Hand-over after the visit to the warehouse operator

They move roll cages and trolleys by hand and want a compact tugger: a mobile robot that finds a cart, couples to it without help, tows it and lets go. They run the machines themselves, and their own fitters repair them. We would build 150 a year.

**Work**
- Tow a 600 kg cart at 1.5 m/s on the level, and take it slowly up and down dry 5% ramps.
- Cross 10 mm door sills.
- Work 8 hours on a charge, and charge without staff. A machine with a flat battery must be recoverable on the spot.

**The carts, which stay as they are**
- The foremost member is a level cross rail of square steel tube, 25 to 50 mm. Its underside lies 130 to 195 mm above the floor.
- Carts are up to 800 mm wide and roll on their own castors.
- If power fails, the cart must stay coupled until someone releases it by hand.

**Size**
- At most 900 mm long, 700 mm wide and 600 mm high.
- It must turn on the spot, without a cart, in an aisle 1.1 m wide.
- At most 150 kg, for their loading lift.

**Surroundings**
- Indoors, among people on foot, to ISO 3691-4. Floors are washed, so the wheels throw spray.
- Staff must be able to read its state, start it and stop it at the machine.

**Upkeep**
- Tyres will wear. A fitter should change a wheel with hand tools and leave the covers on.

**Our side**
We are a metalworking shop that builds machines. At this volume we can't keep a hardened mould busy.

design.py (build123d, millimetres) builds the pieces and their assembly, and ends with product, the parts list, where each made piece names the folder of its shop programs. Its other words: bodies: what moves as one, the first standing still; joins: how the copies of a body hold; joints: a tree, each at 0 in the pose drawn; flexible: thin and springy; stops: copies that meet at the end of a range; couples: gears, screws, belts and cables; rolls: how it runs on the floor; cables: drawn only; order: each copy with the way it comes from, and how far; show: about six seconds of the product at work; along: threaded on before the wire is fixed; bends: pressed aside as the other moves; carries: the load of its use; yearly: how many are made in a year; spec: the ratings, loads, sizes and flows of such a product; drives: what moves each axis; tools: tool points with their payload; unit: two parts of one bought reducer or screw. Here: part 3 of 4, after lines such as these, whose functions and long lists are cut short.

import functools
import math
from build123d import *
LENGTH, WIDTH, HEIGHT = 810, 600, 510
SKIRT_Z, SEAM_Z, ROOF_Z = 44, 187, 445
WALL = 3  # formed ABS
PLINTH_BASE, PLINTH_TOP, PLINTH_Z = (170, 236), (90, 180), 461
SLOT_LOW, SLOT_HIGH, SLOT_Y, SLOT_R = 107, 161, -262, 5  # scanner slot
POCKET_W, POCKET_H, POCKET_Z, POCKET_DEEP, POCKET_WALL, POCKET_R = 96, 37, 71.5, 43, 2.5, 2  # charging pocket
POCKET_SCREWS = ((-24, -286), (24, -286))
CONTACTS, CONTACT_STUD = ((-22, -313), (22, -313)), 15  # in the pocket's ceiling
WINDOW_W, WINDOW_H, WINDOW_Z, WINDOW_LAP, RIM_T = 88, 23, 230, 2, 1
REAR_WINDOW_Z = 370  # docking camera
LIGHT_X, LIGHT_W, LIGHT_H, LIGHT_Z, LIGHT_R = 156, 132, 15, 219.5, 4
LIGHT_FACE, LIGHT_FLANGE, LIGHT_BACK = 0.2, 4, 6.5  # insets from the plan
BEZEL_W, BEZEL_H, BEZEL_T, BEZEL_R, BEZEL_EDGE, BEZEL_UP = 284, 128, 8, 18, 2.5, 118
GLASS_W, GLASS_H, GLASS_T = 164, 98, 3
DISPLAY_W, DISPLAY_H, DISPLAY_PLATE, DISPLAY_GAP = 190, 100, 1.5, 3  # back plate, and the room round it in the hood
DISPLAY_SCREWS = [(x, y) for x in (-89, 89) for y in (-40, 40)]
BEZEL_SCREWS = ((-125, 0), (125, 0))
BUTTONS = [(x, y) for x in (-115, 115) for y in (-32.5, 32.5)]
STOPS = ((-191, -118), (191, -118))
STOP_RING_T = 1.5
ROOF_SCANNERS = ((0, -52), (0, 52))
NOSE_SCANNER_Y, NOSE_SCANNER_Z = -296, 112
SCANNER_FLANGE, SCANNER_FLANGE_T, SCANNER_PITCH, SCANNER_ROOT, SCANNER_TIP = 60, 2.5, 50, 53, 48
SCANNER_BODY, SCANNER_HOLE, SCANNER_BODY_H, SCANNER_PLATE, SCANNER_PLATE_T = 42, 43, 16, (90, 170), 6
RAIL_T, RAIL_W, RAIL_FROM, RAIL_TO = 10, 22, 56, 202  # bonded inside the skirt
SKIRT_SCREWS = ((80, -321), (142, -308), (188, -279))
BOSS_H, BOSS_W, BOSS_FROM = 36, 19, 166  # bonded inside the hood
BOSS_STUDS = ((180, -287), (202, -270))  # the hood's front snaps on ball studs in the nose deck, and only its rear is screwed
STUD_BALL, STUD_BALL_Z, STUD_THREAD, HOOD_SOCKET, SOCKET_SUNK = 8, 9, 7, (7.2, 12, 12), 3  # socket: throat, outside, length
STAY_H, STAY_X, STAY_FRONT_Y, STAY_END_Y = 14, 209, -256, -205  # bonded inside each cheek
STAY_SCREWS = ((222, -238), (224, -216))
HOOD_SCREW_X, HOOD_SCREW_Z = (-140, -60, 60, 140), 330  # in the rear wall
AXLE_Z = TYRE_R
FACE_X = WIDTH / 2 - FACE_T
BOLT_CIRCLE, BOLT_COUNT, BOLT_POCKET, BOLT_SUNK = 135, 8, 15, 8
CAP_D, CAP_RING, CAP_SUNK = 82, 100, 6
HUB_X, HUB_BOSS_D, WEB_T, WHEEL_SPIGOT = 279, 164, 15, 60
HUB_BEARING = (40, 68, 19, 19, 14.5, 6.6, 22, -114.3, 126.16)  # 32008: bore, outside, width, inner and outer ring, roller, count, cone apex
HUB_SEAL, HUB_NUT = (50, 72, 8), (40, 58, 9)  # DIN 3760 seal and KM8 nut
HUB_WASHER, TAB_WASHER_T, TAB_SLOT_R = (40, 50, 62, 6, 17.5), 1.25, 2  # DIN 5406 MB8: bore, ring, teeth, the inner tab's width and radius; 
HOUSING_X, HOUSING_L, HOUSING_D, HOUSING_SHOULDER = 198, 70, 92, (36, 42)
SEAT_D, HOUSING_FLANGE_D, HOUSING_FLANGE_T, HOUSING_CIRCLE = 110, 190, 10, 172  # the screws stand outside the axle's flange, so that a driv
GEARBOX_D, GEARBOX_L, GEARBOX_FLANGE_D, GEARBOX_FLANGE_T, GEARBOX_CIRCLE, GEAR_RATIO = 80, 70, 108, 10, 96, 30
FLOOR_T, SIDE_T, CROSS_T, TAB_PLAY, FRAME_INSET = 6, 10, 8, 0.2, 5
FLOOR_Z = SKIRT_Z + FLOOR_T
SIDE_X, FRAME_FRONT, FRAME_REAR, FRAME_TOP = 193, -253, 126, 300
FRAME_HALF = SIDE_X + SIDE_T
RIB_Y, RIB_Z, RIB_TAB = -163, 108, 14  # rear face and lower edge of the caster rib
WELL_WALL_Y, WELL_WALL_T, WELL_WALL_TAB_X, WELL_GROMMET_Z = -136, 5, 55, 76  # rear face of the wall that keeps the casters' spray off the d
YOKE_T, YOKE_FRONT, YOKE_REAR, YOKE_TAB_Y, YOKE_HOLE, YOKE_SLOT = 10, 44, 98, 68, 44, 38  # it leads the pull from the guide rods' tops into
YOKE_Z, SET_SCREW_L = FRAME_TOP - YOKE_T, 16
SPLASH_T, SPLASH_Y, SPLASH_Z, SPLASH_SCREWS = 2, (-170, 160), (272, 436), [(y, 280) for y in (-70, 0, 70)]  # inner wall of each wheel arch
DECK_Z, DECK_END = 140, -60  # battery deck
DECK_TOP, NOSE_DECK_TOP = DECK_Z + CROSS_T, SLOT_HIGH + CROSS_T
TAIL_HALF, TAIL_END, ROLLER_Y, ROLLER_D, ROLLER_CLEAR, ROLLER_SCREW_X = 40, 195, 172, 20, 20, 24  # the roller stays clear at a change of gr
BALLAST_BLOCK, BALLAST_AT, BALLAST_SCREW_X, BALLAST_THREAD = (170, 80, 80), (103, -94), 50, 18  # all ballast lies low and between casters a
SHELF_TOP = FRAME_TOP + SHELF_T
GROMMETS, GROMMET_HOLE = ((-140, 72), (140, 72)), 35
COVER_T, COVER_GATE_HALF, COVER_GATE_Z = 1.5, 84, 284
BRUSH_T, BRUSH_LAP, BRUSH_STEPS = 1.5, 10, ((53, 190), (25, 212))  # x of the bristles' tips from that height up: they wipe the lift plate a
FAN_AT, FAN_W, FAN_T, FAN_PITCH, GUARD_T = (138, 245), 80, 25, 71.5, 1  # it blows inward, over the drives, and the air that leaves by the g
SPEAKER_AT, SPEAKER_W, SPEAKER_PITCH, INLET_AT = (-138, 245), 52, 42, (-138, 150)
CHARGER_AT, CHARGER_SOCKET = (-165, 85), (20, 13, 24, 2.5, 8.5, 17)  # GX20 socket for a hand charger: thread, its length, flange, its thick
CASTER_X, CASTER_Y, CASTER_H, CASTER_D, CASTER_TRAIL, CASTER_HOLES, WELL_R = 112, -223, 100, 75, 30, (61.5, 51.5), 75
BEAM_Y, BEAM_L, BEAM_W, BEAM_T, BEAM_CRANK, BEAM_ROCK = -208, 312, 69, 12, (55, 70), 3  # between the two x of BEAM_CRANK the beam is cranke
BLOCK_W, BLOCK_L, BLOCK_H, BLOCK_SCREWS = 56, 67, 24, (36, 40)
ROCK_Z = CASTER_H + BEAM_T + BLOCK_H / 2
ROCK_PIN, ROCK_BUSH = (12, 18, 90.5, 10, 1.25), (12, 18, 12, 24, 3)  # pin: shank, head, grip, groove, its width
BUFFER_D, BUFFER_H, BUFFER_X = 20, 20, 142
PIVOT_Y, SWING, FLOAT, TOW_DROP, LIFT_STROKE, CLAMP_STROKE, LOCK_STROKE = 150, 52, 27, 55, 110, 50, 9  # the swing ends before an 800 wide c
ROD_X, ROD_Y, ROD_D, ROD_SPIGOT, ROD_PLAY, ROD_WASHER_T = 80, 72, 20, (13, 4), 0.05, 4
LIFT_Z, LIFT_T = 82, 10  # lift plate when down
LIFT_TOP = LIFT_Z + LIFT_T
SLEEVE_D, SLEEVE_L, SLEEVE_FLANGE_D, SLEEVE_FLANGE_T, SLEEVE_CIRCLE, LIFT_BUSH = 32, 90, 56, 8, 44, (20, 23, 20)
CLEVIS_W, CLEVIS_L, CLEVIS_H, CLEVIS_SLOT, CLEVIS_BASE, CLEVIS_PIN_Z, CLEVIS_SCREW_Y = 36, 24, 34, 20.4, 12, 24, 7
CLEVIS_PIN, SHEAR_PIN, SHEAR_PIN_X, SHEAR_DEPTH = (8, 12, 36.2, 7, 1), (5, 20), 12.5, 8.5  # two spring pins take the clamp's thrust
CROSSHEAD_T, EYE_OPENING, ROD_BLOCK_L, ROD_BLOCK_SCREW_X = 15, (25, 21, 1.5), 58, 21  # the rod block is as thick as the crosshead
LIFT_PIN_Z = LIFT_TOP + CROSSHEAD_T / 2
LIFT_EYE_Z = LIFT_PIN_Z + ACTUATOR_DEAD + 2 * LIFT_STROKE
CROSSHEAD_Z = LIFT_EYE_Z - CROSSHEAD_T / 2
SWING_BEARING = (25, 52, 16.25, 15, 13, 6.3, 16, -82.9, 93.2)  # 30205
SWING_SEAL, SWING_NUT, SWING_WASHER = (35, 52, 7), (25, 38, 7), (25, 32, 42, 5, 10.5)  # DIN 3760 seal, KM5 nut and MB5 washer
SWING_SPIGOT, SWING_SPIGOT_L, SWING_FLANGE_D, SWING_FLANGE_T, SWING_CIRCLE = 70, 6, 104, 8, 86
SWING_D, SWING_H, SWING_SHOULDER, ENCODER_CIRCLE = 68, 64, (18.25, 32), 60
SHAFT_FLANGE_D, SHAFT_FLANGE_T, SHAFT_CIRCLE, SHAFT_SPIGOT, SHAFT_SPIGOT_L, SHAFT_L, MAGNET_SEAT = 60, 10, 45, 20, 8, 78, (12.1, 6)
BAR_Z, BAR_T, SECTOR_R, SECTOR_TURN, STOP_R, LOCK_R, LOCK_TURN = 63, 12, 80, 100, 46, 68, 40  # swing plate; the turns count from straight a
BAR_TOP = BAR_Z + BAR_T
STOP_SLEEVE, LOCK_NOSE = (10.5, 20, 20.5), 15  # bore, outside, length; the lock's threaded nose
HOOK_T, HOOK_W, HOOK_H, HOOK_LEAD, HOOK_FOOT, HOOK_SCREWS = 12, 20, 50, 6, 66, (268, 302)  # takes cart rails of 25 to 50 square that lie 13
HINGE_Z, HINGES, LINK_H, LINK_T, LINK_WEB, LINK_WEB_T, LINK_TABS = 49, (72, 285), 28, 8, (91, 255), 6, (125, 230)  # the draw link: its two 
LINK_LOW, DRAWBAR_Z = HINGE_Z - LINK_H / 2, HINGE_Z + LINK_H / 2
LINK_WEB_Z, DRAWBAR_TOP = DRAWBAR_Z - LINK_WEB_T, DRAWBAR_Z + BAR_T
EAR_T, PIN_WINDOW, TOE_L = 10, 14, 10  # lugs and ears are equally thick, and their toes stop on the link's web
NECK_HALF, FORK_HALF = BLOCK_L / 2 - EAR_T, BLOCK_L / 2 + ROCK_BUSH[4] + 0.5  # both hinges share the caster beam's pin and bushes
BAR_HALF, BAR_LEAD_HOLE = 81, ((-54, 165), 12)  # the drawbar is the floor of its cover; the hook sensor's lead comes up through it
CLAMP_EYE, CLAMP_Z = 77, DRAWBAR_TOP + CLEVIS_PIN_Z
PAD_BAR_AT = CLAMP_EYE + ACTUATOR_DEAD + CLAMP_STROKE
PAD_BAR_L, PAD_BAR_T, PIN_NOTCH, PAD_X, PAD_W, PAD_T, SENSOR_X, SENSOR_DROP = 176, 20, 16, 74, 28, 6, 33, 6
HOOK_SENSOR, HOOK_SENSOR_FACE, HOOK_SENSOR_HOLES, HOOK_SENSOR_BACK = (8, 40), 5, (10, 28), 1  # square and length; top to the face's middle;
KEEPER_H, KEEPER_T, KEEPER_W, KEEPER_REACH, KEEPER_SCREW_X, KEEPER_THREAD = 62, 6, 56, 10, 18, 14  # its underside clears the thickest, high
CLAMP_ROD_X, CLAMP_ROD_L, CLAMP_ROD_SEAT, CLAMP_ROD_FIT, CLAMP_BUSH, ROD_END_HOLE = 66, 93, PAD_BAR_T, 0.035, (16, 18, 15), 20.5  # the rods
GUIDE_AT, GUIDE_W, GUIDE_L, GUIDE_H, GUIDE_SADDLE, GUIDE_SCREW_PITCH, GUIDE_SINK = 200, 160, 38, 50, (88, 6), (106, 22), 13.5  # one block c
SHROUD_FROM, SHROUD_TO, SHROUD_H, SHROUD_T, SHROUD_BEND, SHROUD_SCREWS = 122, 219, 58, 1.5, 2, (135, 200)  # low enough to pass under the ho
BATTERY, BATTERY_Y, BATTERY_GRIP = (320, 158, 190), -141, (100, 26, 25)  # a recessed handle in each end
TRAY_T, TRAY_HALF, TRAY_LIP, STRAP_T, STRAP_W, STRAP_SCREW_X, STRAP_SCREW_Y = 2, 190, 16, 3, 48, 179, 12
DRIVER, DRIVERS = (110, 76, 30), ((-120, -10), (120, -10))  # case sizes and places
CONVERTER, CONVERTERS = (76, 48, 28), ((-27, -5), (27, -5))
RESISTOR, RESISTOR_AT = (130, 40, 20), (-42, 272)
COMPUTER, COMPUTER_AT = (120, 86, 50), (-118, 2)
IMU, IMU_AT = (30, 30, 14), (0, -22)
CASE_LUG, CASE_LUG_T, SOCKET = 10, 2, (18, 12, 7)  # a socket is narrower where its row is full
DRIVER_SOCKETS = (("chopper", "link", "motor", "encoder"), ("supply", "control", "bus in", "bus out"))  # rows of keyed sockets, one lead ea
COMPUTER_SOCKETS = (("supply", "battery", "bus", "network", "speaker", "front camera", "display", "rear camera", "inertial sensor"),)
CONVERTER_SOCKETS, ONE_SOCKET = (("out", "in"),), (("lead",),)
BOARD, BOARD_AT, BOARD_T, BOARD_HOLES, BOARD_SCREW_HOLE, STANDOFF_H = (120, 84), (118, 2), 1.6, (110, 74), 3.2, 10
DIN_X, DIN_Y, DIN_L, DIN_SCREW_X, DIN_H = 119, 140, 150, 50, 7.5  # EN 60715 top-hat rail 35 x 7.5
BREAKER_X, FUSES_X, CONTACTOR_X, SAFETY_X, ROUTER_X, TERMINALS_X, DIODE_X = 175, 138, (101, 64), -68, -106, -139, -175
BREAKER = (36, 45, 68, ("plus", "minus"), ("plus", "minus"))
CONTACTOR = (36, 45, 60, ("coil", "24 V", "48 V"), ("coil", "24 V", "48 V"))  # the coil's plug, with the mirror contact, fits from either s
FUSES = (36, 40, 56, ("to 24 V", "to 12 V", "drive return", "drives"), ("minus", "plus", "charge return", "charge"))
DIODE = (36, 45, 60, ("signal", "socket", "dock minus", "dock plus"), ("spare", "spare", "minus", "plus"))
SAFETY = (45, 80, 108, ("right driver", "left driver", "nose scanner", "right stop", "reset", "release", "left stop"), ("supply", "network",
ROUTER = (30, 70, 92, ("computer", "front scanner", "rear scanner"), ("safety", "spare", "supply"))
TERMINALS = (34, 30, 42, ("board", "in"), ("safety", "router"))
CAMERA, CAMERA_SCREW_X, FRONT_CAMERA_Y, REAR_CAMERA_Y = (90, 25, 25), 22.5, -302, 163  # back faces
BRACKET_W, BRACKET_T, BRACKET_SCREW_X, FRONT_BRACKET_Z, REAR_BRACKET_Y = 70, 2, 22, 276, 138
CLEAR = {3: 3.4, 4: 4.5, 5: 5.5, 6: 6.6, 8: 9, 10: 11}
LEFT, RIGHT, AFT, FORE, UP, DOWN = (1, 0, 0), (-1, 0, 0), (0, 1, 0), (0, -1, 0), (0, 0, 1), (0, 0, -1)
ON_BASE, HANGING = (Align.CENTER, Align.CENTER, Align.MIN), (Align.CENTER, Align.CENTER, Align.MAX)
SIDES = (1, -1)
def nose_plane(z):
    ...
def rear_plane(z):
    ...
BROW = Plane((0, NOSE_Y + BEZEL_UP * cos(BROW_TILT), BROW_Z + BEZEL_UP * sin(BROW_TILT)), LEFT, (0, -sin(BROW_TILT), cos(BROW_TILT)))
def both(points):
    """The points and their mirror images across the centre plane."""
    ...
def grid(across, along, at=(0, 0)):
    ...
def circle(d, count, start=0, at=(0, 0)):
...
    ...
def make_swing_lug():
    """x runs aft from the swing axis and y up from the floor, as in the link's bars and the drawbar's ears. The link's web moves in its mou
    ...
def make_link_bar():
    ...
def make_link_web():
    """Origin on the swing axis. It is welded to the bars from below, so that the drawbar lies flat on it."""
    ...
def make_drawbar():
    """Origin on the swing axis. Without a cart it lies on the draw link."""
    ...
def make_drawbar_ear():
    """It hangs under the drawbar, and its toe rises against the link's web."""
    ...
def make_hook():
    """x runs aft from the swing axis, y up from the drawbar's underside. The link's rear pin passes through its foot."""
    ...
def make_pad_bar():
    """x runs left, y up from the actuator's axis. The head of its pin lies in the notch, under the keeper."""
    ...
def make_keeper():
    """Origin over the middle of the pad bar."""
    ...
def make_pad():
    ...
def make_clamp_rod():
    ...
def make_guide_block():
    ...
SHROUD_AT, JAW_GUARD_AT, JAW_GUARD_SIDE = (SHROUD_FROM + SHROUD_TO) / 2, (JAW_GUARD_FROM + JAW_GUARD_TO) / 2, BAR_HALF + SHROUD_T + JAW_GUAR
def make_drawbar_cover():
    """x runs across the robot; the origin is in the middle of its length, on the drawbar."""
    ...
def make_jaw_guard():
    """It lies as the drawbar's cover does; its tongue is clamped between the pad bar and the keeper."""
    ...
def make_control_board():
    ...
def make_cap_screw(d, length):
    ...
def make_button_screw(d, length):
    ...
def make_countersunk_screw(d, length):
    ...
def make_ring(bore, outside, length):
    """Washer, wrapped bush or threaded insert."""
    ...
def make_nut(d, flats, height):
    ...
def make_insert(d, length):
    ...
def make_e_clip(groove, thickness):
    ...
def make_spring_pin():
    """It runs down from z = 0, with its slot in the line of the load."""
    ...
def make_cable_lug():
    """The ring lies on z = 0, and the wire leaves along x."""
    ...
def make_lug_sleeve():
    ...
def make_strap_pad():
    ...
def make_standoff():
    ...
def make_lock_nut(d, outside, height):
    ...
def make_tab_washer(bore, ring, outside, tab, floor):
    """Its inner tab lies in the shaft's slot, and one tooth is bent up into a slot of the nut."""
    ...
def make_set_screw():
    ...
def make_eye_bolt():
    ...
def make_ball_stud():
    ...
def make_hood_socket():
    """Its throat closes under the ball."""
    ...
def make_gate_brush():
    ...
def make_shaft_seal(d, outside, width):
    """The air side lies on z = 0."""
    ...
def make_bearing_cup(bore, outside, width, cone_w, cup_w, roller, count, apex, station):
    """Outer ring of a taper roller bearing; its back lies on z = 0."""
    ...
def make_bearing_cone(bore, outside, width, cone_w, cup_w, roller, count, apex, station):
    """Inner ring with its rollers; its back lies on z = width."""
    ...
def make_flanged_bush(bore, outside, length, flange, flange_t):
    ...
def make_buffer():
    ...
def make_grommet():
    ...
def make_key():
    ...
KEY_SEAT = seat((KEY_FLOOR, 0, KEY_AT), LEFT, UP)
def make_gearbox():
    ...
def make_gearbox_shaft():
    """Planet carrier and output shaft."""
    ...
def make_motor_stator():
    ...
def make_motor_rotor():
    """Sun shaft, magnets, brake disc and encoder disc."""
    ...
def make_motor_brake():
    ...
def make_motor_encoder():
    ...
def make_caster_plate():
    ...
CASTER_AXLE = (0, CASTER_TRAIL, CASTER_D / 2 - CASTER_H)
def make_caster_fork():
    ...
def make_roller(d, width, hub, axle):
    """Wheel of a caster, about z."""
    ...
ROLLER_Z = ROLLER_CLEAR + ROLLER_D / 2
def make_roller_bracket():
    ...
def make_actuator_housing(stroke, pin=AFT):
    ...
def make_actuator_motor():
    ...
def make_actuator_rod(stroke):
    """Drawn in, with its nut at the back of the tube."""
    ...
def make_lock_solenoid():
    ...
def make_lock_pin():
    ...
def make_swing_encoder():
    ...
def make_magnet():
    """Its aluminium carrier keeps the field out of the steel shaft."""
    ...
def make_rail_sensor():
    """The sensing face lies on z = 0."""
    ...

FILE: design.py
def make_hook_sensor():
    """It lies as the hook does, from the middle of its sensing face's height; that face looks along -x."""
    wide, long = HOOK_SENSOR
    with BuildPart() as sensor:
        with BuildSketch():
            with Locations((0, HOOK_SENSOR_FACE)):
                Rectangle(wide, long, align=(Align.CENTER, Align.MAX))
            holes([(0, -drop) for drop in HOOK_SENSOR_HOLES], CLEAR[3])
        extrude(amount=-wide)
        with Locations(seat((-wide / 2, 0, -wide / 2), RIGHT)):
            Cylinder(3, 0.2, align=HANGING, mode=Mode.SUBTRACT)
    return sensor.part


def make_charger_socket():
    """Its flange lies under z = 0, against the inside of the cover."""
    d, front, flange, flange_t, deep, bore = CHARGER_SOCKET
    with BuildPart() as socket:
        revolve(half_section((0, -deep), (d, -deep), (d, -flange_t), (flange, -flange_t), (flange, 0), (d, 0), (d, front - 0.4), (d - 0.8, front), (bore, front), (bore, 1), (0, 1)), Axis.Z)
        with Locations((0, bore / 2, 1)):
            Box(2.2, 1.2, front, align=ON_BASE, mode=Mode.SUBTRACT)
        with GridLocations(11, 0, 2, 1):
            Cylinder(1.25, front - 2, align=ON_BASE)
    return socket.part

def make_scanner(head):
    """The flange seats on z = 0, with the optical head above it."""
    with BuildPart() as scanner:
        with BuildSketch():
            RectangleRounded(SCANNER_FLANGE, SCANNER_FLANGE, 5)
            holes(grid(SCANNER_PITCH, SCANNER_PITCH), CLEAR[3])
        extrude(amount=SCANNER_FLANGE_T)
        revolve(half_section((0, -SCANNER_BODY_H), (SCANNER_BODY, -SCANNER_BODY_H), (SCANNER_BODY, 0), (SCANNER_ROOT, 0), (SCANNER_ROOT, SCANNER_FLANGE_T + 1), (SCANNER_TIP, head - 1), (SCANNER_TIP - 2, head),
                             (SCANNER_TIP - 6, head), (SCANNER_TIP - 6, head - 0.4), (0, head - 0.4)), Axis.Z)
    return scanner.part


def make_camera():
    """The back lies on z = 0, and it looks along +z."""
    with BuildPart() as camera:
        with BuildSketch():
            SlotOverall(*CAMERA[:2])
        extrude(amount=CAMERA[2])
        with Locations(*[(x, 0, CAMERA[2]) for x in (-30, -12, 20, 32)]):
            Cylinder(4, 1, align=HANGING, mode=Mode.SUBTRACT)
        with Locations(*both([(CAMERA_SCREW_X, 0)])):
            Cylinder(1.5, 6, align=ON_BASE, mode=Mode.SUBTRACT)
    return camera.part


def make_display():
    with BuildPart() as display:
        with BuildSketch():
            RectangleRounded(GLASS_W, GLASS_H, 3.5)
        extrude(amount=GLASS_T)
        with BuildSketch():
            RectangleRounded(DISPLAY_W, DISPLAY_H, 5)
            holes(DISPLAY_SCREWS, CLEAR[3])
        extrude(amount=-DISPLAY_PLATE)
        with Locations((0, 0, -DISPLAY_PLATE)):
            Box(130, 70, 9, align=HANGING)
    return display.part


def make_button_body():
    with BuildPart() as body:
        revolve(half_section((0, -30), (17, -30), (17, -18), (19, -18), (19, 0), (22, 0), (22, 1.2), (20.4, 2), (14.7, 2), (14.7, -3), (0, -3)), Axis.Z)
        with Locations((0, 0, -30)), GridLocations(9, 0, 2, 1):
            Box(0.5, 2.8, 7, align=HANGING)
    return body.part


def make_button_cap():
    with BuildPart() as cap:
        revolve(half_section((0, -0.5), (14.5, -0.5), (14.5, 2), (13.9, 2.3), (0, 2.3)), Axis.Z)
    return cap.part


def make_stop_body():
    with BuildPart() as body:
        revolve(half_section((0, -34), (15, -34), (15, -12), (16, -12), (16, 0), (32, 0), (32, 1.2), (30, 1.8), (14, 1.8), (14, 8), (0, 8)), Axis.Z)
        with Locations((0, 0, -34)), GridLocations(7, 7, 2, 2):
            Box(0.5, 2.8, 7, align=HANGING)
    return body.part


def make_stop_head():
    with BuildPart() as head:
        with BuildSketch(Plane.XZ) as section:
            Polygon((7.1, 4.3), (13, 4.3), (14, 7), (14, 18), (0, 18), (0, 10.5), (7.1, 10.5), align=None)
            fillet(section.vertices().sort_by_distance((14, 18))[0], 4.5)
        revolve(axis=Axis.Z)
    return head.part


def make_led_strip():
    with BuildPart() as strip:
        extrude(band(LIGHT_BACK, LIGHT_BACK + 2, LIGHT_X - LIGHT_W / 2 + 2, LIGHT_X + LIGHT_W / 2 - 4), amount=5, both=True)
    return strip.part


BATTERY_PLUG = Vector(110, 56, BATTERY[2] + 16)
BATTERY_SOCKETS = {name: Vector(x, 56, BATTERY[2] + 12) for name, x in (("remote", -130), ("bus", -100))}


def make_battery():
    with BuildPart() as battery:
        Box(*BATTERY, align=ON_BASE)
        fillet(battery.edges(), 4)
        with BuildSketch(*[Plane((side * BATTERY[0] / 2, 0, BATTERY[2] - BATTERY_GRIP[1]), AFT, (-side, 0, 0)) for side in SIDES]):
            SlotOverall(*BATTERY_GRIP[:2])
        extrude(amount=BATTERY_GRIP[2], mode=Mode.SUBTRACT)
        with Locations(BATTERY_PLUG):
            Box(36, 30, 16, align=HANGING)
        with Locations(*BATTERY_SOCKETS.values()):
            Cylinder(8, 12, align=HANGING)
    return battery.part


def sockets(size, rows):
    """Tops of the keyed sockets on a case, by name."""
    return {name: Vector((k + 0.5 - len(row) / 2) * size[0] / len(row), side * size[1] / 3, size[2] + SOCKET[2]) for side, row in zip(SIDES, rows) for k, name in enumerate(row)}


def make_case(size, fins, rows):
    """A finned unit with a lug at each end and one or two rows of sockets on top."""
    long, wide, high = size
    with BuildPart() as case:
        with BuildSketch():
            RectangleRounded(long + 2 * CASE_LUG, wide, 3)
            holes(lugs(size), CLEAR[4])
        extrude(amount=CASE_LUG_T)
        Box(long, wide, high, align=ON_BASE)
        with Locations(*sockets(size, rows).values()):
            Box(min(SOCKET[0], long / len(rows[0]) - 2), min(SOCKET[1], wide / 3 - 2), SOCKET[2], align=HANGING)
        if fins:
            with Locations((0, (len(rows) - 2) * wide / 6, high)), GridLocations(long / (fins + 1), 0, fins, 1):
                Box(long / (fins + 1) / 2, (3 - len(rows)) * wide / 3, 4, align=HANGING, mode=Mode.SUBTRACT)
    return case.part


def make_din_rail():
    with BuildPart() as rail:
        with BuildSketch(Plane.YZ):
            half = [(13.5, 0), (13.5, DIN_H - 1), (17.5, DIN_H - 1), (17.5, DIN_H), (12.5, DIN_H), (12.5, 1)]
            Polygon(*half, *[(-y, z) for y, z in half[::-1]], align=None)
        extrude(amount=DIN_L / 2, both=True)
        with Locations(*both([(DIN_SCREW_X, 0)])):
            Hole(CLEAR[5] / 2)
    return rail.part


def make_rail_unit(width, shoulder, height, front, rear):
    """A unit that clips on the 35 mm rail, whose top is z = 0: terminals on its shoulders."""
    poles = len(front)
    with BuildPart() as unit:
        with BuildSketch(Plane.YZ):
            half = [(17.5, 0), (17.5, -1), (16.9, -1), (18, -4), (40, -4), (40, shoulder), (22.5, shoulder), (22.5, height)]
            Polygon(*half, *[(-y, z) for y, z in half[::-1]], align=None)
        extrude(amount=width / 2, both=True)
        with Locations((0, 0, shoulder)), GridLocations(width / poles, 62, poles, 2):
            Cylinder(min(3.5, 0.4 * width / poles), 6, mode=Mode.SUBTRACT)
    return unit.part


def make_fan_frame():
    with BuildPart() as frame:
        with BuildSketch():
            RectangleRounded(FAN_W, FAN_W, 5)
            Circle(38.2, mode=Mode.SUBTRACT)
            holes(grid(FAN_PITCH, FAN_PITCH), 4.3)
        extrude(amount=FAN_T)
        Cylinder(17.5, 3, align=ON_BASE)
        Cylinder(4, 14, align=ON_BASE)
        with PolarLocations(27.5, 4):
            Box(23, 4, 3, align=ON_BASE)
    return frame.part


def make_fan_rotor():
    with BuildPart() as rotor:
        revolve(half_section((8.1, 3.1), (35, 3.1), (35, 23), (0, 23), (0, 14.1), (8.1, 14.1)), Axis.Z)
        with Locations((0, 0, 13.5)), PolarLocations(26, 7):
            Box(20, 18, 1.2, rotation=(50, 0, 0))
    return rotor.part


def make_fan_guard():
    with BuildPart() as guard:
        with BuildSketch():
            RectangleRounded(FAN_W, FAN_W, 5)
            for radius in (38, 30, 22, 14):
                Circle(radius, mode=Mode.SUBTRACT)
                Circle(radius - 6)
            with PolarLocations(0, 2, 45, 180):
                Rectangle(FAN_W, 3)
            holes(grid(FAN_PITCH, FAN_PITCH), CLEAR[4])
        extrude(amount=GUARD_T)
    return guard.part


def make_speaker():
    with BuildPart() as speaker:
        with BuildSketch():
            RectangleRounded(SPEAKER_W, SPEAKER_W, 5)
            holes(grid(SPEAKER_PITCH, SPEAKER_PITCH), CLEAR[3])
        extrude(amount=4)
        revolve(half_section((0, 4), (48, 4), (30, 18), (40, 18), (40, 31), (0, 31)), Axis.Z)
        Cone(22, 7, 11, align=ON_BASE, mode=Mode.SUBTRACT)
    return speaker.part


# ================================================================ where the pieces stand
FLIP, FOLDED = Rot(180, 0, 0), Rot(0, 0, 90)
CASTER_PLACES = [Pos(side * CASTER_X, CASTER_Y, CASTER_H) for side in SIDES]
CLAMP_Y, PAD_BAR_Y, GUIDE_Y = PIVOT_Y + CLAMP_EYE, PIVOT_Y + PAD_BAR_AT, PIVOT_Y + GUIDE_AT
PAD_Y = PAD_BAR_Y + PAD_BAR_T / 2 + PAD_T
DIN_TOP, BOARD_Z, TRAY_TOP, COVER_Y = SHELF_TOP + DIN_H, SHELF_TOP + STANDOFF_H, DECK_TOP + TRAY_T, FRAME_REAR + COVER_T
SWING_PLACE = Pos(0, PIVOT_Y, LIFT_TOP)
SWING_RACES = [SWING_PLACE * Pos(0, 0, SWING_SHOULDER[0]) * FLIP, SWING_PLACE * Pos(0, 0, SWING_SHOULDER[1])]
LIFT_ACTUATOR, CLAMP_ACTUATOR = seat((0, ROD_Y, LIFT_EYE_Z), DOWN, RIGHT), seat((0, CLAMP_Y, CLAMP_Z), AFT, RIGHT)
CLEVIS_PINS = [*[seat((0, ROD_Y - CLEVIS_W / 2, z), FORE, DOWN) for z in (LIFT_EYE_Z, LIFT_PIN_Z)], seat((CLEVIS_W / 2, CLAMP_Y, CLAMP_Z), LEFT, DOWN), seat((0, PAD_BAR_Y, CLAMP_Z + CLEVIS_W / 2), UP, FORE)]
HINGES_AT = [Vector(0, PIVOT_Y + station, HINGE_Z) for station in HINGES]
PIVOT_PINS = [seat((0, RIB_Y, ROCK_Z), AFT, UP), *[seat(at + (FORK_HALF + LINK_T, 0, 0), LEFT, DOWN) for at in HINGES_AT]]
PIVOT_BUSHES = [seat(middle + way * side * BLOCK_L / 2, way * side) for middle, way in ((Vector(0, BEAM_Y, ROCK_Z), Vector(AFT)), *[(at, Vector(LEFT)) for at in HINGES_AT]) for side in SIDES]
SENSOR_Z = CLAMP_Z - SENSOR_DROP
HOOK_PLACE = Plane.YZ.offset(-HOOK_W / 2).location * Pos(PIVOT_Y, DRAWBAR_Z)
HOOK_SENSOR_PLACE, KEEPER_PLACE = HOOK_PLACE * Pos(*HOOK_SENSOR_AT), Pos(0, PAD_BAR_Y, DRAWBAR_TOP + KEEPER_H)
LOCK_PLACE = SWING_PLACE * Pos(*LOCK_AT)
EYE_PLACES = [Pos(*at, FRAME_TOP) * FOLDED for at in EYES]
CHARGER_PLACE = seat((CHARGER_AT[0], FRAME_REAR, CHARGER_AT[1]), AFT, RIGHT)
FAN_PLACE, SPEAKER_PLACE = (seat((x, FRAME_REAR, z), FORE, LEFT) for x, z in (FAN_AT, SPEAKER_AT))
RESISTOR_PLACE = seat((SIDE_X, *RESISTOR_AT), RIGHT, FORE)
DRIVER_PLACES = [Pos(*at, FLOOR_Z) * Rot(0, 0, 180) for at in DRIVERS[::-1]]
CONVERTER_PLACES = [Pos(*at, FLOOR_Z) * Rot(0, 0, 90) for at in CONVERTERS]
COMPUTER_PLACE, IMU_PLACE = Pos(*COMPUTER_AT, SHELF_TOP), Pos(*IMU_AT, SHELF_TOP)
BATTERY_PLACE = Pos(0, BATTERY_Y, TRAY_TOP)
CAMERA_PLACES = [seat((0, FRONT_CAMERA_Y, WINDOW_Z), FORE, LEFT), seat((0, REAR_CAMERA_Y, REAR_WINDOW_Z), AFT, RIGHT)]
WINDOW_PLACES = [nose_plane(WINDOW_Z).location, rear_plane(REAR_WINDOW_Z).location]
NOSE_SCANNER = Pos(0, NOSE_SCANNER_Y, NOSE_DECK_TOP + SCANNER_FLANGE_T) * FLIP
BUTTON_PLACES = [BROW.location * Pos(*at, BEZEL_T) for at in BUTTONS]
STOP_PLACES = [Pos(*at, ROOF_Z) for at in STOPS]
CONTACT_Z = POCKET_Z + POCKET_H / 2 - POCKET_WALL
LUG_Z = CONTACT_Z + POCKET_WALL + 3
LUG_PLACES = [Pos(*at, LUG_Z) * Rot(0, 0, 90) for at in CONTACTS]


def across(rear_y):
    """Place of a plate that stands across the robot, by its rear face."""
    return Plane.XZ.offset(-rear_y).location


def upright(right_x):
    """Place of a plate that stands along the robot, by its right face."""
    return Plane.YZ.offset(right_x).location


def hubs(station):
    """Places on the axle, left and right, with z outward and y up."""
    return [seat((side * station, 0, AXLE_Z), (side, 0, 0), (0, side, 0)) for side in SIDES]


def pair(z, height):
    """Places of a piece on the left and, turned over, on the right."""
    return [Pos(0, 0, z), Pos(0, 0, z + height) * Rot(0, 180, 0)]


def above(points, z, place=Pos()):
    return [place * Pos(x, y, z) for x, y in points]


def below(points, z, place=Pos()):
    return [spot * FLIP for spot in above(points, z, place)]


HUB_RACES = [race for outer, inner in zip(hubs(HUB_OUTER_X), hubs(HUB_INNER_X)) for race in (outer, inner * FLIP)]
CAP, BUTTON, SUNK = "ISO4762", "ISO7380", "ISO10642"
# Screws in metal and in inserts are set with medium-strength thread locker.
SCREWS = {  # standard, thread, length, places
    "Ballast block screw": (BUTTON, 10, 20, below(BALLAST_SCREWS, SKIRT_Z)),
    "Caster screw": (BUTTON, 8, 12, below(CASTER_SCREWS, -2.5, Pos(0, BEAM_Y, CASTER_H))),
    "Pivot block screw": (CAP, 8, 30, below(grid(*BLOCK_SCREWS, (0, BEAM_Y)), CASTER_H)),
    "Tail roller screw": (BUTTON, 5, 8, below(both([(ROLLER_SCREW_X, ROLLER_Y)]), SKIRT_Z - 2.5)),
    "Gearbox screw": (CAP, 6, 20, [spot for hub in hubs(HOUSING_X) for spot in below(circle(GEARBOX_CIRCLE, 4), -GEARBOX_FLANGE_T, hub)]),
    "Housing screw": (CAP, 8, 20, [spot for hub in hubs(FRAME_HALF) for spot in above(circle(HOUSING_CIRCLE, 6), HOUSING_FLANGE_T, hub)]),
    "Wheel bolt": (CAP, 8, 20, [spot for hub in hubs(FACE_X) for spot in above(circle(BOLT_CIRCLE, BOLT_COUNT), -BOLT_SUNK, hub)]),
    "Rod screw": (BUTTON, 8, 20, below(RODS, SKIRT_Z - ROD_WASHER_T)),
    "Sleeve screw": (CAP, 5, 16, above(SLEEVE_SCREWS, LIFT_TOP + SLEEVE_FLANGE_T)),
    "Crosshead screw": (BUTTON, 8, 30, above(RODS, CROSSHEAD_Z + CROSSHEAD_T)),
    "Rod block screw": (CAP, 6, 25, above(ROD_BLOCK_SCREWS, LIFT_TOP + CROSSHEAD_T)),
    "Clevis screw": (CAP, 5, 20, below(CLAMP_CLEVIS_SCREWS, DRAWBAR_Z, Pos(0, PIVOT_Y))),
    "Swing housing screw": (CAP, 8, 16, above(circle(SWING_CIRCLE, 4, 45), SWING_FLANGE_T, SWING_PLACE)),
    "Swing encoder screw": (CAP, 3, 10, above(circle(ENCODER_CIRCLE, 3, 90), SWING_H + 3, SWING_PLACE)),
    "Stop screw": (BUTTON, 10, 30, below([(0, PIVOT_Y - STOP_R)], LIFT_Z - STOP_SLEEVE[2])),
    "Swing plate screw": (CAP, 8, 20, below(circle(SHAFT_CIRCLE, 4, 45, (0, PIVOT_Y)), BAR_Z)),
    "Guide screw": (SUNK, 6, 20, below(GUIDE_SCREWS, DRAWBAR_Z, Pos(0, PIVOT_Y))),
    "Hook screw": (SUNK, 8, 25, above([(0, PIVOT_Y + y) for y in HOOK_SCREWS], DRAWBAR_TOP)),
    "Hook sensor screw": (CAP, 3, 16, below(HOOK_SENSOR_SCREWS, -HOOK_SENSOR[0], HOOK_PLACE)),
    "Keeper screw": (BUTTON, 6, 20, above(KEEPER_SCREWS, KEEPER_T, KEEPER_PLACE)),
    "Drawbar cover screw": (BUTTON, 4, 10, [seat((side * (BAR_HALF + SHROUD_T), PIVOT_Y + y, DRAWBAR_Z + BAR_T / 2), (side, 0, 0)) for side in SIDES for y in SHROUD_SCREWS]),
    "Floor case screw": (BUTTON, 4, 8, above(FLOOR_CASE_SCREWS, FLOOR_Z + CASE_LUG_T)),
    "Resistor screw": (BUTTON, 4, 10, above(lugs(RESISTOR), CASE_LUG_T, RESISTOR_PLACE)),
    "Strap screw": (CAP, 6, 12, above(STRAP_SCREWS, TRAY_TOP + STRAP_T)),
    "Rear cover screw": (BUTTON, 5, 12, below(COVER_SCREWS, 0, across(COVER_Y))),
    "Fan screw": (BUTTON, 4, 35, below(grid(FAN_PITCH, FAN_PITCH), -COVER_T, FAN_PLACE)),
    "Speaker screw": (BUTTON, 3, 10, below(grid(SPEAKER_PITCH, SPEAKER_PITCH), -COVER_T, SPEAKER_PLACE)),
    "Shelf screw": (BUTTON, 5, 16, above(SHELF_SCREWS, SHELF_TOP)),
    "Splash wall screw": (BUTTON, 4, 10, [seat((side * (FRAME_HALF + SPLASH_T), y, z), (side, 0, 0)) for side in SIDES for y, z in SPLASH_SCREWS]),
    "Mast screw": (BUTTON, 5, 16, below(MAST_POSTS, FRAME_TOP) + above(MAST_POSTS, SCANNER_PLATE_Z + SCANNER_PLATE_T)),
    "Shelf case screw": (BUTTON, 4, 8, above(SHELF_CASE_SCREWS + REAR_BRACKET_SCREWS, SHELF_TOP + CASE_LUG_T)),
    "Board screw": (BUTTON, 3, 6, above(BOARD_SCREWS, BOARD_Z + BOARD_T)),
    "DIN rail screw": (BUTTON, 5, 6, above(DIN_SCREWS, SHELF_TOP + 1)),
    "Camera screw": (BUTTON, 3, 6, [spot for place in CAMERA_PLACES for spot in below(both([(CAMERA_SCREW_X, 0)]), -BRACKET_T, place)]),
    "Camera bracket screw": (BUTTON, 4, 8, above(both([(BRACKET_SCREW_X, FRONT_BRACKET_Z)]), BRACKET_T, across(FRAME_FRONT))),
    "Nose scanner screw": (BUTTON, 3, 8, above(NOSE_SCANNER_SCREWS, NOSE_DECK_TOP + SCANNER_FLANGE_T)),
    "Roof scanner screw": (BUTTON, 3, 8, above(ROOF_SCANNER_SCREWS, PLINTH_Z + SCANNER_FLANGE_T)),
    "Pocket screw": (BUTTON, 4, 12, below(POCKET_SCREWS, SKIRT_Z)),
    "Skirt screw": (BUTTON, 5, 12, below(both(SKIRT_SCREWS), SKIRT_Z)),
    "Stay screw": (BUTTON, 5, 20, below(both(STAY_SCREWS), SLOT_HIGH - STAY_H)),
    "Hood screw": (BUTTON, 5, 8, above([(x, 0) for x in HOOD_SCREW_X], 0, rear_plane(HOOD_SCREW_Z).location)),
    "Display screw": (BUTTON, 3, 6, below(DISPLAY_SCREWS, -DISPLAY_PLATE, BROW.location)),
    "Bezel screw": (BUTTON, 3, 6, below(BEZEL_SCREWS, -WALL, BROW.location)),
}


def screw(name):
    standard, d, length, _ = SCREWS[name]
    return {CAP: make_cap_screw, BUTTON: make_button_screw, SUNK: make_countersunk_screw}[standard](d, length)


def screws(name):
    return [place * screw(name) for place in SCREWS[name][3]]


if __name__ == "__main__":
    side_plate, skirt_rail, hood_boss, ballast_block = make_side_plate(), make_skirt_rail(), make_hood_boss(), make_ballast_block()
    hub_housing, axle, wheel_core, tread, wheel_face, hub_cap = make_hub_housing(), make_axle(), make_wheel_core(), make_tread(), make_wheel_face(), make_hub_cap()
    hub_cup, hub_cone = make_bearing_cup(*HUB_BEARING), make_bearing_cone(*HUB_BEARING)
    swing_cup, swing_cone = make_bearing_cup(*SWING_BEARING), make_bearing_cone(*SWING_BEARING)
    clevis_pin, eye_bolt = make_clevis_pin(), make_eye_bolt()
    assembly = Compound(children=[
        Pos(0, 0, SKIRT_Z) * make_floor_plate(),  # Floor plate-1
        *[upright(x) * side_plate for x in (SIDE_X, -FRAME_HALF)],  # Side plate
        across(FRAME_FRONT + CROSS_T) * make_bulkhead(),  # Bulkhead-1
        across(RIB_Y) * make_caster_rib(),  # Caster rib-1
        across(WELL_WALL_Y) * make_caster_wall(),  # Caster wall-1
        Pos(0, 0, YOKE_Z) * make_rod_yoke(),  # Rod yoke-1
        Pos(0, 0, DECK_Z) * make_battery_deck(),  # Battery deck-1
        Pos(0, 0, SLOT_HIGH) * make_nose_deck(),  # Nose deck-1
        *[Pos(*at, FLOOR_Z) * ballast_block for at in both([BALLAST_AT])],  # Ballast block
        *screws("Ballast block screw"),  # Ballast block screw
        *[place * eye_bolt for place in EYE_PLACES],  # Eye bolt
        *[upright(x) * make_splash_wall() for x in (FRAME_HALF, -FRAME_HALF - SPLASH_T)],  # Splash wall
        *screws("Splash wall screw"),  # Splash wall screw

        Pos(0, BEAM_Y, CASTER_H) * make_caster_beam(),  # Caster beam-1
        Pos(0, BEAM_Y, ROCK_Z) * make_pivot_block(),  # Pivot block-1
        *screws("Pivot block screw"),  # Pivot block screw
        *[place * make_flanged_bush(*ROCK_BUSH) for place in PIVOT_BUSHES],  # Pivot bush
        *[place * make_pivot_pin() for place in PIVOT_PINS],  # Pivot pin
        *[place * Pos(0, 0, 0.02 - ROCK_PIN[2] - ROCK_PIN[4]) * make_e_clip(ROCK_PIN[3], 1.2) for place in PIVOT_PINS],  # Pivot clip
        *[place * make_buffer() for place in below(both([(BUFFER_X, CASTER_Y)]), DECK_Z)],  # Beam buffer
        *[place * make_caster_plate() for place in CASTER_PLACES],  # Caster plate
        *[place * make_caster_fork() for place in CASTER_PLACES],  # Caster fork
        *[place * seat(CASTER_AXLE, LEFT) * make_roller(CASTER_D, 25, 32, 8) for place in CASTER_PLACES],  # Caster wheel
        *screws("Caster screw"),  # Caster screw
        Pos(0, ROLLER_Y, SKIRT_Z) * make_roller_bracket(),  # Tail roller bracket-1
        seat((0, ROLLER_Y, ROLLER_Z), LEFT) * make_roller(ROLLER_D, 22, 27, 6),  # Tail roller-1
        *screws("Tail roller screw"),  # Tail roller screw

        *[hub * hub_housing for hub in hubs(HOUSING_X)],  # Hub housing
        *[race * hub_cup for race in HUB_RACES],  # Hub bearing outer ring
        *[race * hub_cone for race in HUB_RACES],  # Hub bearing inner ring
        *[hub * FLIP * make_shaft_seal(*HUB_SEAL) for hub in hubs(HOUSING_X + HOUSING_L)],  # Hub seal
        *[hub * axle for hub in hubs(HUB_X)],  # Axle
        *[hub * FLIP * make_tab_washer(*HUB_WASHER) for hub in hubs(HUB_INNER_X - HUB_BEARING[2])],  # Axle washer
        *[hub * FLIP * make_lock_nut(*HUB_NUT) for hub in hubs(HUB_INNER_X - HUB_BEARING[2] - TAB_WASHER_T)],  # Axle nut
        *[hub * make_gearbox() for hub in hubs(HOUSING_X)],  # Gearbox
        *[hub * make_gearbox_shaft() for hub in hubs(HOUSING_X)],  # Gearbox shaft
        *[hub * KEY_SEAT * make_key() for hub in hubs(HOUSING_X)],  # Key
        *[hub * make_motor_stator() for hub in hubs(HOUSING_X)],  # Motor stator
        *[hub * make_motor_rotor() for hub in hubs(HOUSING_X)],  # Motor rotor
        *[hub * make_motor_brake() for hub in hubs(HOUSING_X)],  # Motor brake
        *[hub * make_motor_encoder() for hub in hubs(HOUSING_X)],  # Motor encoder
        *screws("Gearbox screw"),  # Gearbox screw
        *screws("Housing screw"),  # Housing screw
        *[hub * wheel_core for hub in hubs(HUB_X)],  # Wheel core
        *[hub * tread for hub in hubs(HUB_X)],  # Tread
        *[hub * wheel_face for hub in hubs(FACE_X)],  # Wheel face
        *[hub * hub_cap for hub in hubs(FACE_X - CAP_SUNK)],  # Hub cap
        *screws("Wheel bolt"),  # Wheel bolt

        *[place * make_guide_rod() for place in above(RODS, FLOOR_Z)],  # Guide rod
        *[seat((x, y + (ROD_D - ROD_PLAY) / 2 + SET_SCREW_L, YOKE_Z + YOKE_T / 2), AFT) * make_set_screw() for x, y in RODS],  # Rod set screw
        Pos(0, ROD_Y, CROSSHEAD_Z) * make_crosshead(),  # Crosshead-1
        *[place * make_ring(8.4, 21, ROD_WASHER_T) for place in below(RODS, SKIRT_Z)],  # Rod washer
        *screws("Rod screw"),  # Rod screw
        Pos(0, 0, LIFT_Z) * make_lift_plate(),  # Lift plate-1
        *[place * make_guide_sleeve() for place in above(RODS, LIFT_Z)],  # Guide sleeve
        *[place * make_ring(*LIFT_BUSH) for z in (0, SLEEVE_L - LIFT_BUSH[2]) for place in above(RODS, LIFT_Z + z)],  # Lift bush
        *screws("Sleeve screw"),  # Sleeve screw
        Pos(0, ROD_Y, LIFT_TOP) * make_rod_block(),  # Rod block-1
        *screws("Rod block screw"),  # Rod block screw
        Pos(0, CLAMP_Y, DRAWBAR_TOP) * make_clevis(),  # Clevis-1
        *[place * clevis_pin for place in CLEVIS_PINS],  # Clevis pin

        *[place * Pos(0, 0, 0.02 - CLEVIS_PIN[2] - CLEVIS_PIN[4]) * make_e_clip(CLEVIS_PIN[3], 0.9) for place in CLEVIS_PINS],  # Clevis clip
        *screws("Crosshead screw"),  # Crosshead screw
        *screws("Clevis screw"),  # Clevis screw
        LIFT_ACTUATOR * make_actuator_housing(LIFT_STROKE),  # Lift actuator-1
        LIFT_ACTUATOR * make_actuator_motor(),  # Lift actuator motor-1
        LIFT_ACTUATOR * Pos(0, 0, LIFT_STROKE) * make_actuator_rod(LIFT_STROKE),  # Lift actuator rod-1

        SWING_PLACE * make_swing_housing(),  # Swing housing-1
        *screws("Swing housing screw"),  # Swing housing screw
        *[race * swing_cup for race in SWING_RACES],  # Swing bearing outer ring
        *[race * swing_cone for race in SWING_RACES],  # Swing bearing inner ring
        SWING_PLACE * Pos(0, 0, -SWING_SPIGOT_L) * make_shaft_seal(*SWING_SEAL),  # Swing seal-1
        Pos(0, PIVOT_Y, BAR_TOP) * make_swing_shaft(),  # Swing shaft-1
        SWING_RACES[1] * Pos(0, 0, SWING_BEARING[2]) * make_tab_washer(*SWING_WASHER),  # Swing washer-1
        SWING_RACES[1] * Pos(0, 0, SWING_BEARING[2] + TAB_WASHER_T) * make_lock_nut(*SWING_NUT),  # Swing nut-1
        Pos(0, PIVOT_Y, BAR_TOP + SHAFT_L - MAGNET_SEAT[1]) * make_magnet(),  # Encoder magnet-1
        SWING_PLACE * Pos(0, 0, SWING_H) * make_swing_encoder(),  # Swing encoder-1
        *screws("Swing encoder screw"),  # Swing encoder screw
        Pos(0, PIVOT_Y - STOP_R, LIFT_Z) * FLIP * make_stop_sleeve(),  # Stop sleeve-1
        *screws("Stop screw"),  # Stop screw
        LOCK_PLACE * make_lock_solenoid(),  # Lock solenoid-1
        LOCK_PLACE * make_lock_pin(),  # Lock pin-1
        Pos(0, PIVOT_Y, BAR_Z) * make_swing_plate(),  # Swing plate-1
        *[upright(x) * Pos(PIVOT_Y, 0) * make_swing_lug() for x in (NECK_HALF, -NECK_HALF - EAR_T)],  # Swing lug
        *screws("Swing plate screw"),  # Swing plate screw

        *[upright(x) * Pos(PIVOT_Y, 0) * make_link_bar() for x in (FORK_HALF, -FORK_HALF - LINK_T)],  # Link bar
        Pos(0, PIVOT_Y, LINK_WEB_Z) * make_link_web(),  # Link web-1
        Pos(0, PIVOT_Y, DRAWBAR_Z) * make_drawbar(),  # Drawbar-1
        *[upright(x) * Pos(PIVOT_Y, 0) * make_drawbar_ear() for x in (NECK_HALF, -NECK_HALF - EAR_T)],  # Drawbar ear
        *[place * make_spring_pin() for place in above(SHEAR_PINS, DRAWBAR_Z + SHEAR_PIN[1], Pos(0, PIVOT_Y))],  # Shear pin
        HOOK_PLACE * make_hook(),  # Hook-1
        *screws("Hook screw"),  # Hook screw
        HOOK_SENSOR_PLACE * make_hook_sensor(),  # Hook sensor-1
        *screws("Hook sensor screw"),  # Hook sensor screw
        Pos(0, GUIDE_Y, DRAWBAR_TOP) * make_guide_block(),  # Guide block-1
        *[seat((side * CLAMP_ROD_X, GUIDE_Y + end * GUIDE_L / 2, CLAMP_Z), (0, -end, 0)) * make_ring(*CLAMP_BUSH) for end in SIDES for side in SIDES],  # Clamp bush
        *screws("Guide screw"),  # Guide screw
        CLAMP_ACTUATOR * make_actuator_housing(CLAMP_STROKE, LEFT),  # Clamp actuator-1
        CLAMP_ACTUATOR * make_actuator_motor(),  # Clamp actuator motor-1
        CLAMP_ACTUATOR * make_actuator_rod(CLAMP_STROKE),  # Clamp actuator rod-1
        across(PAD_Y - PAD_T) * Pos(0, CLAMP_Z) * make_pad_bar(),  # Pad bar-1
        *[across(PAD_Y) * Pos(side * PAD_X, CLAMP_Z) * make_pad() for side in SIDES],  # Pad
        *[seat((side * CLAMP_ROD_X, PAD_BAR_Y - PAD_BAR_T / 2, CLAMP_Z), FORE) * make_clamp_rod() for side in SIDES],  # Clamp rod
        *[seat((side * SENSOR_X, PAD_Y - 2, SENSOR_Z), AFT) * make_rail_sensor() for side in SIDES],  # Rail sensor
        *[seat((side * SENSOR_X, PAD_BAR_Y - PAD_BAR_T / 2, SENSOR_Z), FORE) * make_nut(8, 13, 4) for side in SIDES],  # Sensor nut
        Pos(0, PIVOT_Y + SHROUD_AT, DRAWBAR_TOP) * make_drawbar_cover(),  # Drawbar cover-1
        *screws("Drawbar cover screw"),  # Drawbar cover screw
        Pos(0, PIVOT_Y + JAW_GUARD_AT, DRAWBAR_TOP) * make_jaw_guard(),  # Jaw guard-1
        KEEPER_PLACE * make_keeper(),  # Keeper-1
        *screws("Keeper screw"),  # Keeper screw

        *[place * make_case(DRIVER, 9, DRIVER_SOCKETS) for place in DRIVER_PLACES],  # Servo driver
        CONVERTER_PLACES[0] * make_case(CONVERTER, 7, CONVERTER_SOCKETS),  # Converter 12 V-1
        CONVERTER_PLACES[1] * make_case(CONVERTER, 7, CONVERTER_SOCKETS),  # Converter 24 V-1
        *screws("Floor case screw"),  # Floor case screw
        RESISTOR_PLACE * make_case(RESISTOR, 15, ONE_SOCKET),  # Braking resistor-1
        *screws("Resistor screw"),  # Resistor screw
        Pos(0, BATTERY_Y, DECK_TOP) * FOLDED * make_battery_tray(),  # Battery tray-1
        BATTERY_PLACE * make_battery(),  # Battery-1
        BATTERY_PLACE * make_battery_strap(),  # Battery strap-1
        BATTERY_PLACE * Pos(0, 0, STRAP_H) * make_strap_pad(),  # Strap pad-1
        *screws("Strap screw"),  # Strap screw
        across(COVER_Y) * make_rear_cover(),  # Rear cover-1
        *screws("Rear cover screw"),  # Rear cover screw
        *[across(COVER_Y + BRUSH_T / 2) * Rot(0, turn, 0) * make_gate_brush() for turn in (0, 180)],  # Gate brush
        FAN_PLACE * make_fan_frame(),  # Fan frame-1
        FAN_PLACE * make_fan_rotor(),  # Fan rotor-1
        FAN_PLACE * Pos(0, 0, FAN_T) * make_fan_guard(),  # Fan guard-1
        *screws("Fan screw"),  # Fan screw
        *[place * make_nut(4, 7, 5) for place in above(grid(FAN_PITCH, FAN_PITCH), FAN_T + GUARD_T, FAN_PLACE)],  # Fan nut
        SPEAKER_PLACE * make_speaker(),  # Speaker-1
        *screws("Speaker screw"),  # Speaker screw
        *[place * make_nut(3, 5.5, 4) for place in above(grid(SPEAKER_PITCH, SPEAKER_PITCH), 4, SPEAKER_PLACE)],  # Speaker nut
        CHARGER_PLACE * make_charger_socket(),  # Charger socket-1
        CHARGER_PLACE * Pos(0, 0, COVER_T) * make_nut(CHARGER_SOCKET[0], 23, 2),  # Charger socket nut-1
        FOLDED * make_shelf(),  # Shelf-1
        *screws("Shelf screw"),  # Shelf screw
        *[place * make_grommet() for place in (*above(GROMMETS, FRAME_TOP), across(WELL_WALL_Y) * Pos(0, WELL_GROMMET_Z))],  # Grommet
        COMPUTER_PLACE * make_case(COMPUTER, 11, COMPUTER_SOCKETS),  # Computer-1
        IMU_PLACE * make_case(IMU, 0, ONE_SOCKET),  # Inertial sensor-1
        *screws("Shelf case screw"),  # Shelf case screw
        *[place * make_standoff() for place in above(BOARD_SCREWS, SHELF_TOP) + above(ROOF_SCANNER_SCREWS, PLINTH_Z - STANDOFF_H)],  # Standoff
        Pos(*BOARD_AT, BOARD_Z) * make_control_board(),  # Control board-1
        *screws("Board screw"),  # Board screw
        *[Pos(side * DIN_X, DIN_Y, SHELF_TOP) * make_din_rail() for side in SIDES],  # DIN rail
        *screws("DIN rail screw"),  # DIN rail screw
        Pos(BREAKER_X, DIN_Y, DIN_TOP) * make_rail_unit(*BREAKER),  # Main breaker-1
        *[Pos(x, DIN_Y, DIN_TOP) * make_rail_unit(*CONTACTOR) for x in CONTACTOR_X],  # Contactor
        Pos(FUSES_X, DIN_Y, DIN_TOP) * make_rail_unit(*FUSES),  # Fuse block-1
        Pos(SAFETY_X, DIN_Y, DIN_TOP) * make_rail_unit(*SAFETY),  # Safety controller-1
        Pos(ROUTER_X, DIN_Y, DIN_TOP) * make_rail_unit(*ROUTER),  # Router-1
        Pos(TERMINALS_X, DIN_Y, DIN_TOP) * make_rail_unit(*TERMINALS),  # Terminal block-1
        Pos(DIODE_X, DIN_Y, DIN_TOP) * make_rail_unit(*DIODE),  # Charge diode-1
        FOLDED * make_front_camera_bracket(),  # Front camera bracket-1
        FOLDED * make_rear_camera_bracket(),  # Rear camera bracket-1
        *[place * make_camera() for place in CAMERA_PLACES],  # Camera
        *screws("Camera screw"),  # Camera screw
        *screws("Camera bracket screw"),  # Camera bracket screw
        NOSE_SCANNER * make_scanner(NOSE_DECK_TOP + SCANNER_FLANGE_T - NOSE_SCANNER_Z),  # Nose scanner-1
        *screws("Nose scanner screw"),  # Nose scanner screw

        Pos() * make_charging_pocket(),  # Charging pocket-1
        *[place * make_insert(4, 6) for place in below(POCKET_SCREWS, FLOOR_Z)],  # Pocket insert
        *[place * make_charging_contact() for place in above(CONTACTS, CONTACT_Z)],  # Charging contact
        *[place * make_nut(6, 10, 3) for place in above(CONTACTS, CONTACT_Z + POCKET_WALL)],  # Contact nut
        *[place * make_cable_lug() for place in LUG_PLACES],  # Cable lug
        *[place * make_lug_sleeve() for place in LUG_PLACES],  # Cable lug sleeve
        *[place * make_nut(6, 10, 7) for place in above(CONTACTS, LUG_Z + 1)],  # Lug nut
        *screws("Pocket screw"),  # Pocket screw
        Pos() * make_skirt(),  # Skirt-1
        FOLDED * make_slot_liner(),  # Slot liner-1
        Pos() * make_left_cheek_stay(),  # Left cheek stay-1
        Pos() * make_right_cheek_stay(),  # Right cheek stay-1
        *[place * skirt_rail for place in pair(FLOOR_Z, RAIL_T)],  # Skirt rail
        *[place * make_insert(5, 8) for place in below(both(SKIRT_SCREWS), FLOOR_Z)],  # Skirt insert
        *screws("Skirt screw"),  # Skirt screw
        *screws("Stay screw"),  # Stay screw

        Pos() * make_hood(),  # Hood-1
        *[place * hood_boss for place in pair(NOSE_DECK_TOP, BOSS_H)],  # Hood boss
        *[place * make_hood_socket() for place in above(both(BOSS_STUDS), NOSE_DECK_TOP + SOCKET_SUNK)],  # Hood socket
        *[place * make_ball_stud() for place in above(both(BOSS_STUDS), NOSE_DECK_TOP)],  # Ball stud
        *screws("Hood screw"),  # Hood screw
        *[place * make_light_diffuser() for place in pair(LIGHT_Z, 0)],  # Light diffuser
        *[place * make_led_strip() for place in pair(LIGHT_Z, 0)],  # LED strip
        *[place * make_window_rim() for place in WINDOW_PLACES],  # Window rim
        *[place * Pos(0, 0, -2) * make_window_pane() for place in WINDOW_PLACES],  # Window pane
        BROW.location * make_bezel(),  # Bezel-1
        *[place * make_insert(3, 4) for place in below(DISPLAY_SCREWS + list(BEZEL_SCREWS), 0, BROW.location)],  # Bezel insert
        BROW.location * make_display(),  # Display-1
        *screws("Display screw"),  # Display screw
        *screws("Bezel screw"),  # Bezel screw
        *[place * make_button_body() for place in BUTTON_PLACES],  # Panel button
        *[place * make_button_cap() for place in BUTTON_PLACES],  # Panel button cap
        *[place * make_nut(19, 22, 2.5) for place in below(BUTTONS, -WALL, BROW.location)],  # Panel button nut
        *[place * make_stop_body() for place in STOP_PLACES],  # Stop button
        *[place * make_stop_head() for place in STOP_PLACES],  # Stop button head
        *[place * make_stop_backing_ring() for place in below(STOPS, ROOF_Z - WALL)],  # Stop backing ring
        *[place * make_nut(16, 19, 2.5) for place in below(STOPS, ROOF_Z - WALL - STOP_RING_T)],  # Stop button nut
        *[place * make_scanner(HEIGHT - PLINTH_Z) for place in above(ROOF_SCANNERS, PLINTH_Z)],  # Roof scanner
        Pos(0, 0, SCANNER_PLATE_Z) * make_scanner_plate(),  # Scanner plate-1
        *[place * make_mast_post() for place in above(MAST_POSTS, SHELF_TOP)],  # Mast post
        *screws("Mast screw"),  # Mast screw
        *screws("Roof scanner screw"),  # Roof scanner screw
    ])


# ================================================================ the product
def made(name, material, finish, **more):
    return {name: {"folder": name.lower().replace(" ", "_"), "material": material, "finish": finish, **more}}


def bought(name, sold_as, material, finish, grams, *threads):
    return {name: {"bought": sold_as, "material": material, "finish": finish, "grams": grams, **({"threads": list(threads)} if threads else {})}}


def thread(male, d, pitch, start, end, at=(0, 0)):
    return {"male": male, "d": d, "pitch": pitch, "from": [*at, start], "to": [*at, end]}


def copies(name, *numbers):
    """Names of a piece's copies; all of them, if it is a screw and no numbers are given."""
    return [f"{name}-{k}" for k in numbers or range(1, len(SCREWS[name][3]) + 1)]


def run(name, count, block=1):
    """The first, or a later, block of so many copies."""
    return copies(name, *range((block - 1) * count + 1, block * count + 1))


def listed(vector):
    return [round(value, 4) + 0 for value in Vector(vector)]


def put(names, way, travel):
    return {"put": [names] if isinstance(names, str) else names, "from": listed(way), "travel": travel}


def lead(names, *moves):
    """A step of several straight moves, told from the piece's place outward."""
    return {"put": [names] if isinstance(names, str) else names, "path": [listed(move) for move in moves]}


def screw_in(name, names=None):
    """A step that drives these screws along their own axis."""
    names = names or copies(name)
    _, d, length, places = SCREWS[name]
    return put(names, Plane(places[int(names[0].split("-")[-1]) - 1]).z_dir, length + d + 2)


def group(name, first, *steps):
    return {"group": name, "steps": [{"put": [first] if isinstance(first, str) else first}, *steps]}


def hinge(name, on, at, axis, **more):
    return {"name": name, "type": "hinge", "on": on, "moves": name, "at": listed(at), "axis": listed(axis), **more}


def slide(name, on, at, axis, stroke, **more):
    return {"name": name, "type": "slide", "on": on, "moves": name, "at": listed(at), "axis": listed(axis), "range": [0, stroke], **more}


def drive_steps(k):
    """The hub with its drive unit of side k: built on the bench and put in from outside."""
    out, inward, up = (SIDES[k - 1], 0, 0), (-SIDES[k - 1], 0, 0), (0, SIDES[k - 1], 0)
    outer, inner = ([f"Hub bearing outer ring-{n}", f"Hub bearing inner ring-{n}"] for n in (2 * k - 1, 2 * k))
    return [
        group(f"drive unit {k}", [f"{name}-{k}" for name in ("Gearbox", "Gearbox shaft", "Motor stator", "Motor rotor", "Motor brake", "Motor encoder")], put(f"Key-{k}", up, 60)),
        group(f"hub {k}", f"Hub housing-{k}", put(outer, out, 40), put(inner, inward, 50), put(f"Hub seal-{k}", out, 15), put(f"Axle-{k}", out, 80),
              put(f"Axle washer-{k}", inward, 25), put(f"Axle nut-{k}", inward, 25), put(f"@drive unit {k}", inward, 50), put(run("Gearbox screw", 4, k), inward, 210)),
        put(f"@hub {k}", out, 210), put(run("Housing screw", 6, k), out, 100)]


def wheel_steps(k):
    """The splash wall and the wheel of side k."""
    out = (SIDES[k - 1], 0, 0)
    return [
        put(f"Splash wall-{k}", out, 100), screw_in("Splash wall screw", run("Splash wall screw", len(SPLASH_SCREWS), k)),
        group(f"wheel {k}", f"Wheel core-{k}", put(f"Tread-{k}", out, 100), put(f"Wheel face-{k}", out, 10), put(f"Hub cap-{k}", out, 20)),
        put(f"@wheel {k}", out, 100), screw_in("Wheel bolt", run("Wheel bolt", BOLT_COUNT, k))]


def pin_steps(k):
    place = Plane(CLEVIS_PINS[k - 1])
    return [put(f"Clevis pin-{k}", place.z_dir, 45), put(f"Clevis clip-{k}", -place.x_dir, 25)]


def cable(d, colour, *stations):
    """A cable through these points; a body's name ahead of a point ties that point and the later ones to it."""
    body, points = "frame", []
    for station in stations:
        if isinstance(station, str):
            body = station
        else:
            points.append((body, Vector(station)))
    spots = [spot for _, spot in points]
    legs = [(b - a).normalized() for a, b in zip(spots, spots[1:])]
    ways = [legs[0], *((a + b).normalized() for a, b in zip(legs, legs[1:])), legs[-1]]
    return {"d": d, "finish": f"{colour} rubber", "through": [[body, listed(spot), listed(way)] for (body, spot), way in zip(points, ways)]}


def plug(place, spot, rise=20, way=UP):
    """A socket on a placed part, and the straight run of cable that leaves it."""
    return [(place * Pos(Vector(spot) + Vector(way) * reach)).position for reach in (0, rise)]


def terminal(x, unit, name, rear=False, rise=22):
    """A terminal of a unit on the rail; rear chooses where both rows have the name."""
    width, shoulder, _, *rows = unit
    rear = rear or name not in rows[0]
    row = rows[rear]
    return plug(Pos(x, DIN_Y, DIN_TOP), ((row.index(name) + 0.5 - len(row) / 2) * width / len(row), 31 if rear else -31, shoulder - 2), rise)


breaker, fuses, safety, router, terminals, diode, first_contactor, second_contactor = (
    functools.partial(terminal, x, unit) for x, unit in ((BREAKER_X, BREAKER), (FUSES_X, FUSES), (SAFETY_X, SAFETY), (ROUTER_X, ROUTER), (TERMINALS_X, TERMINALS), (DIODE_X, DIODE), *[(x, CONTACTOR) for x in CONTACTOR_X]))
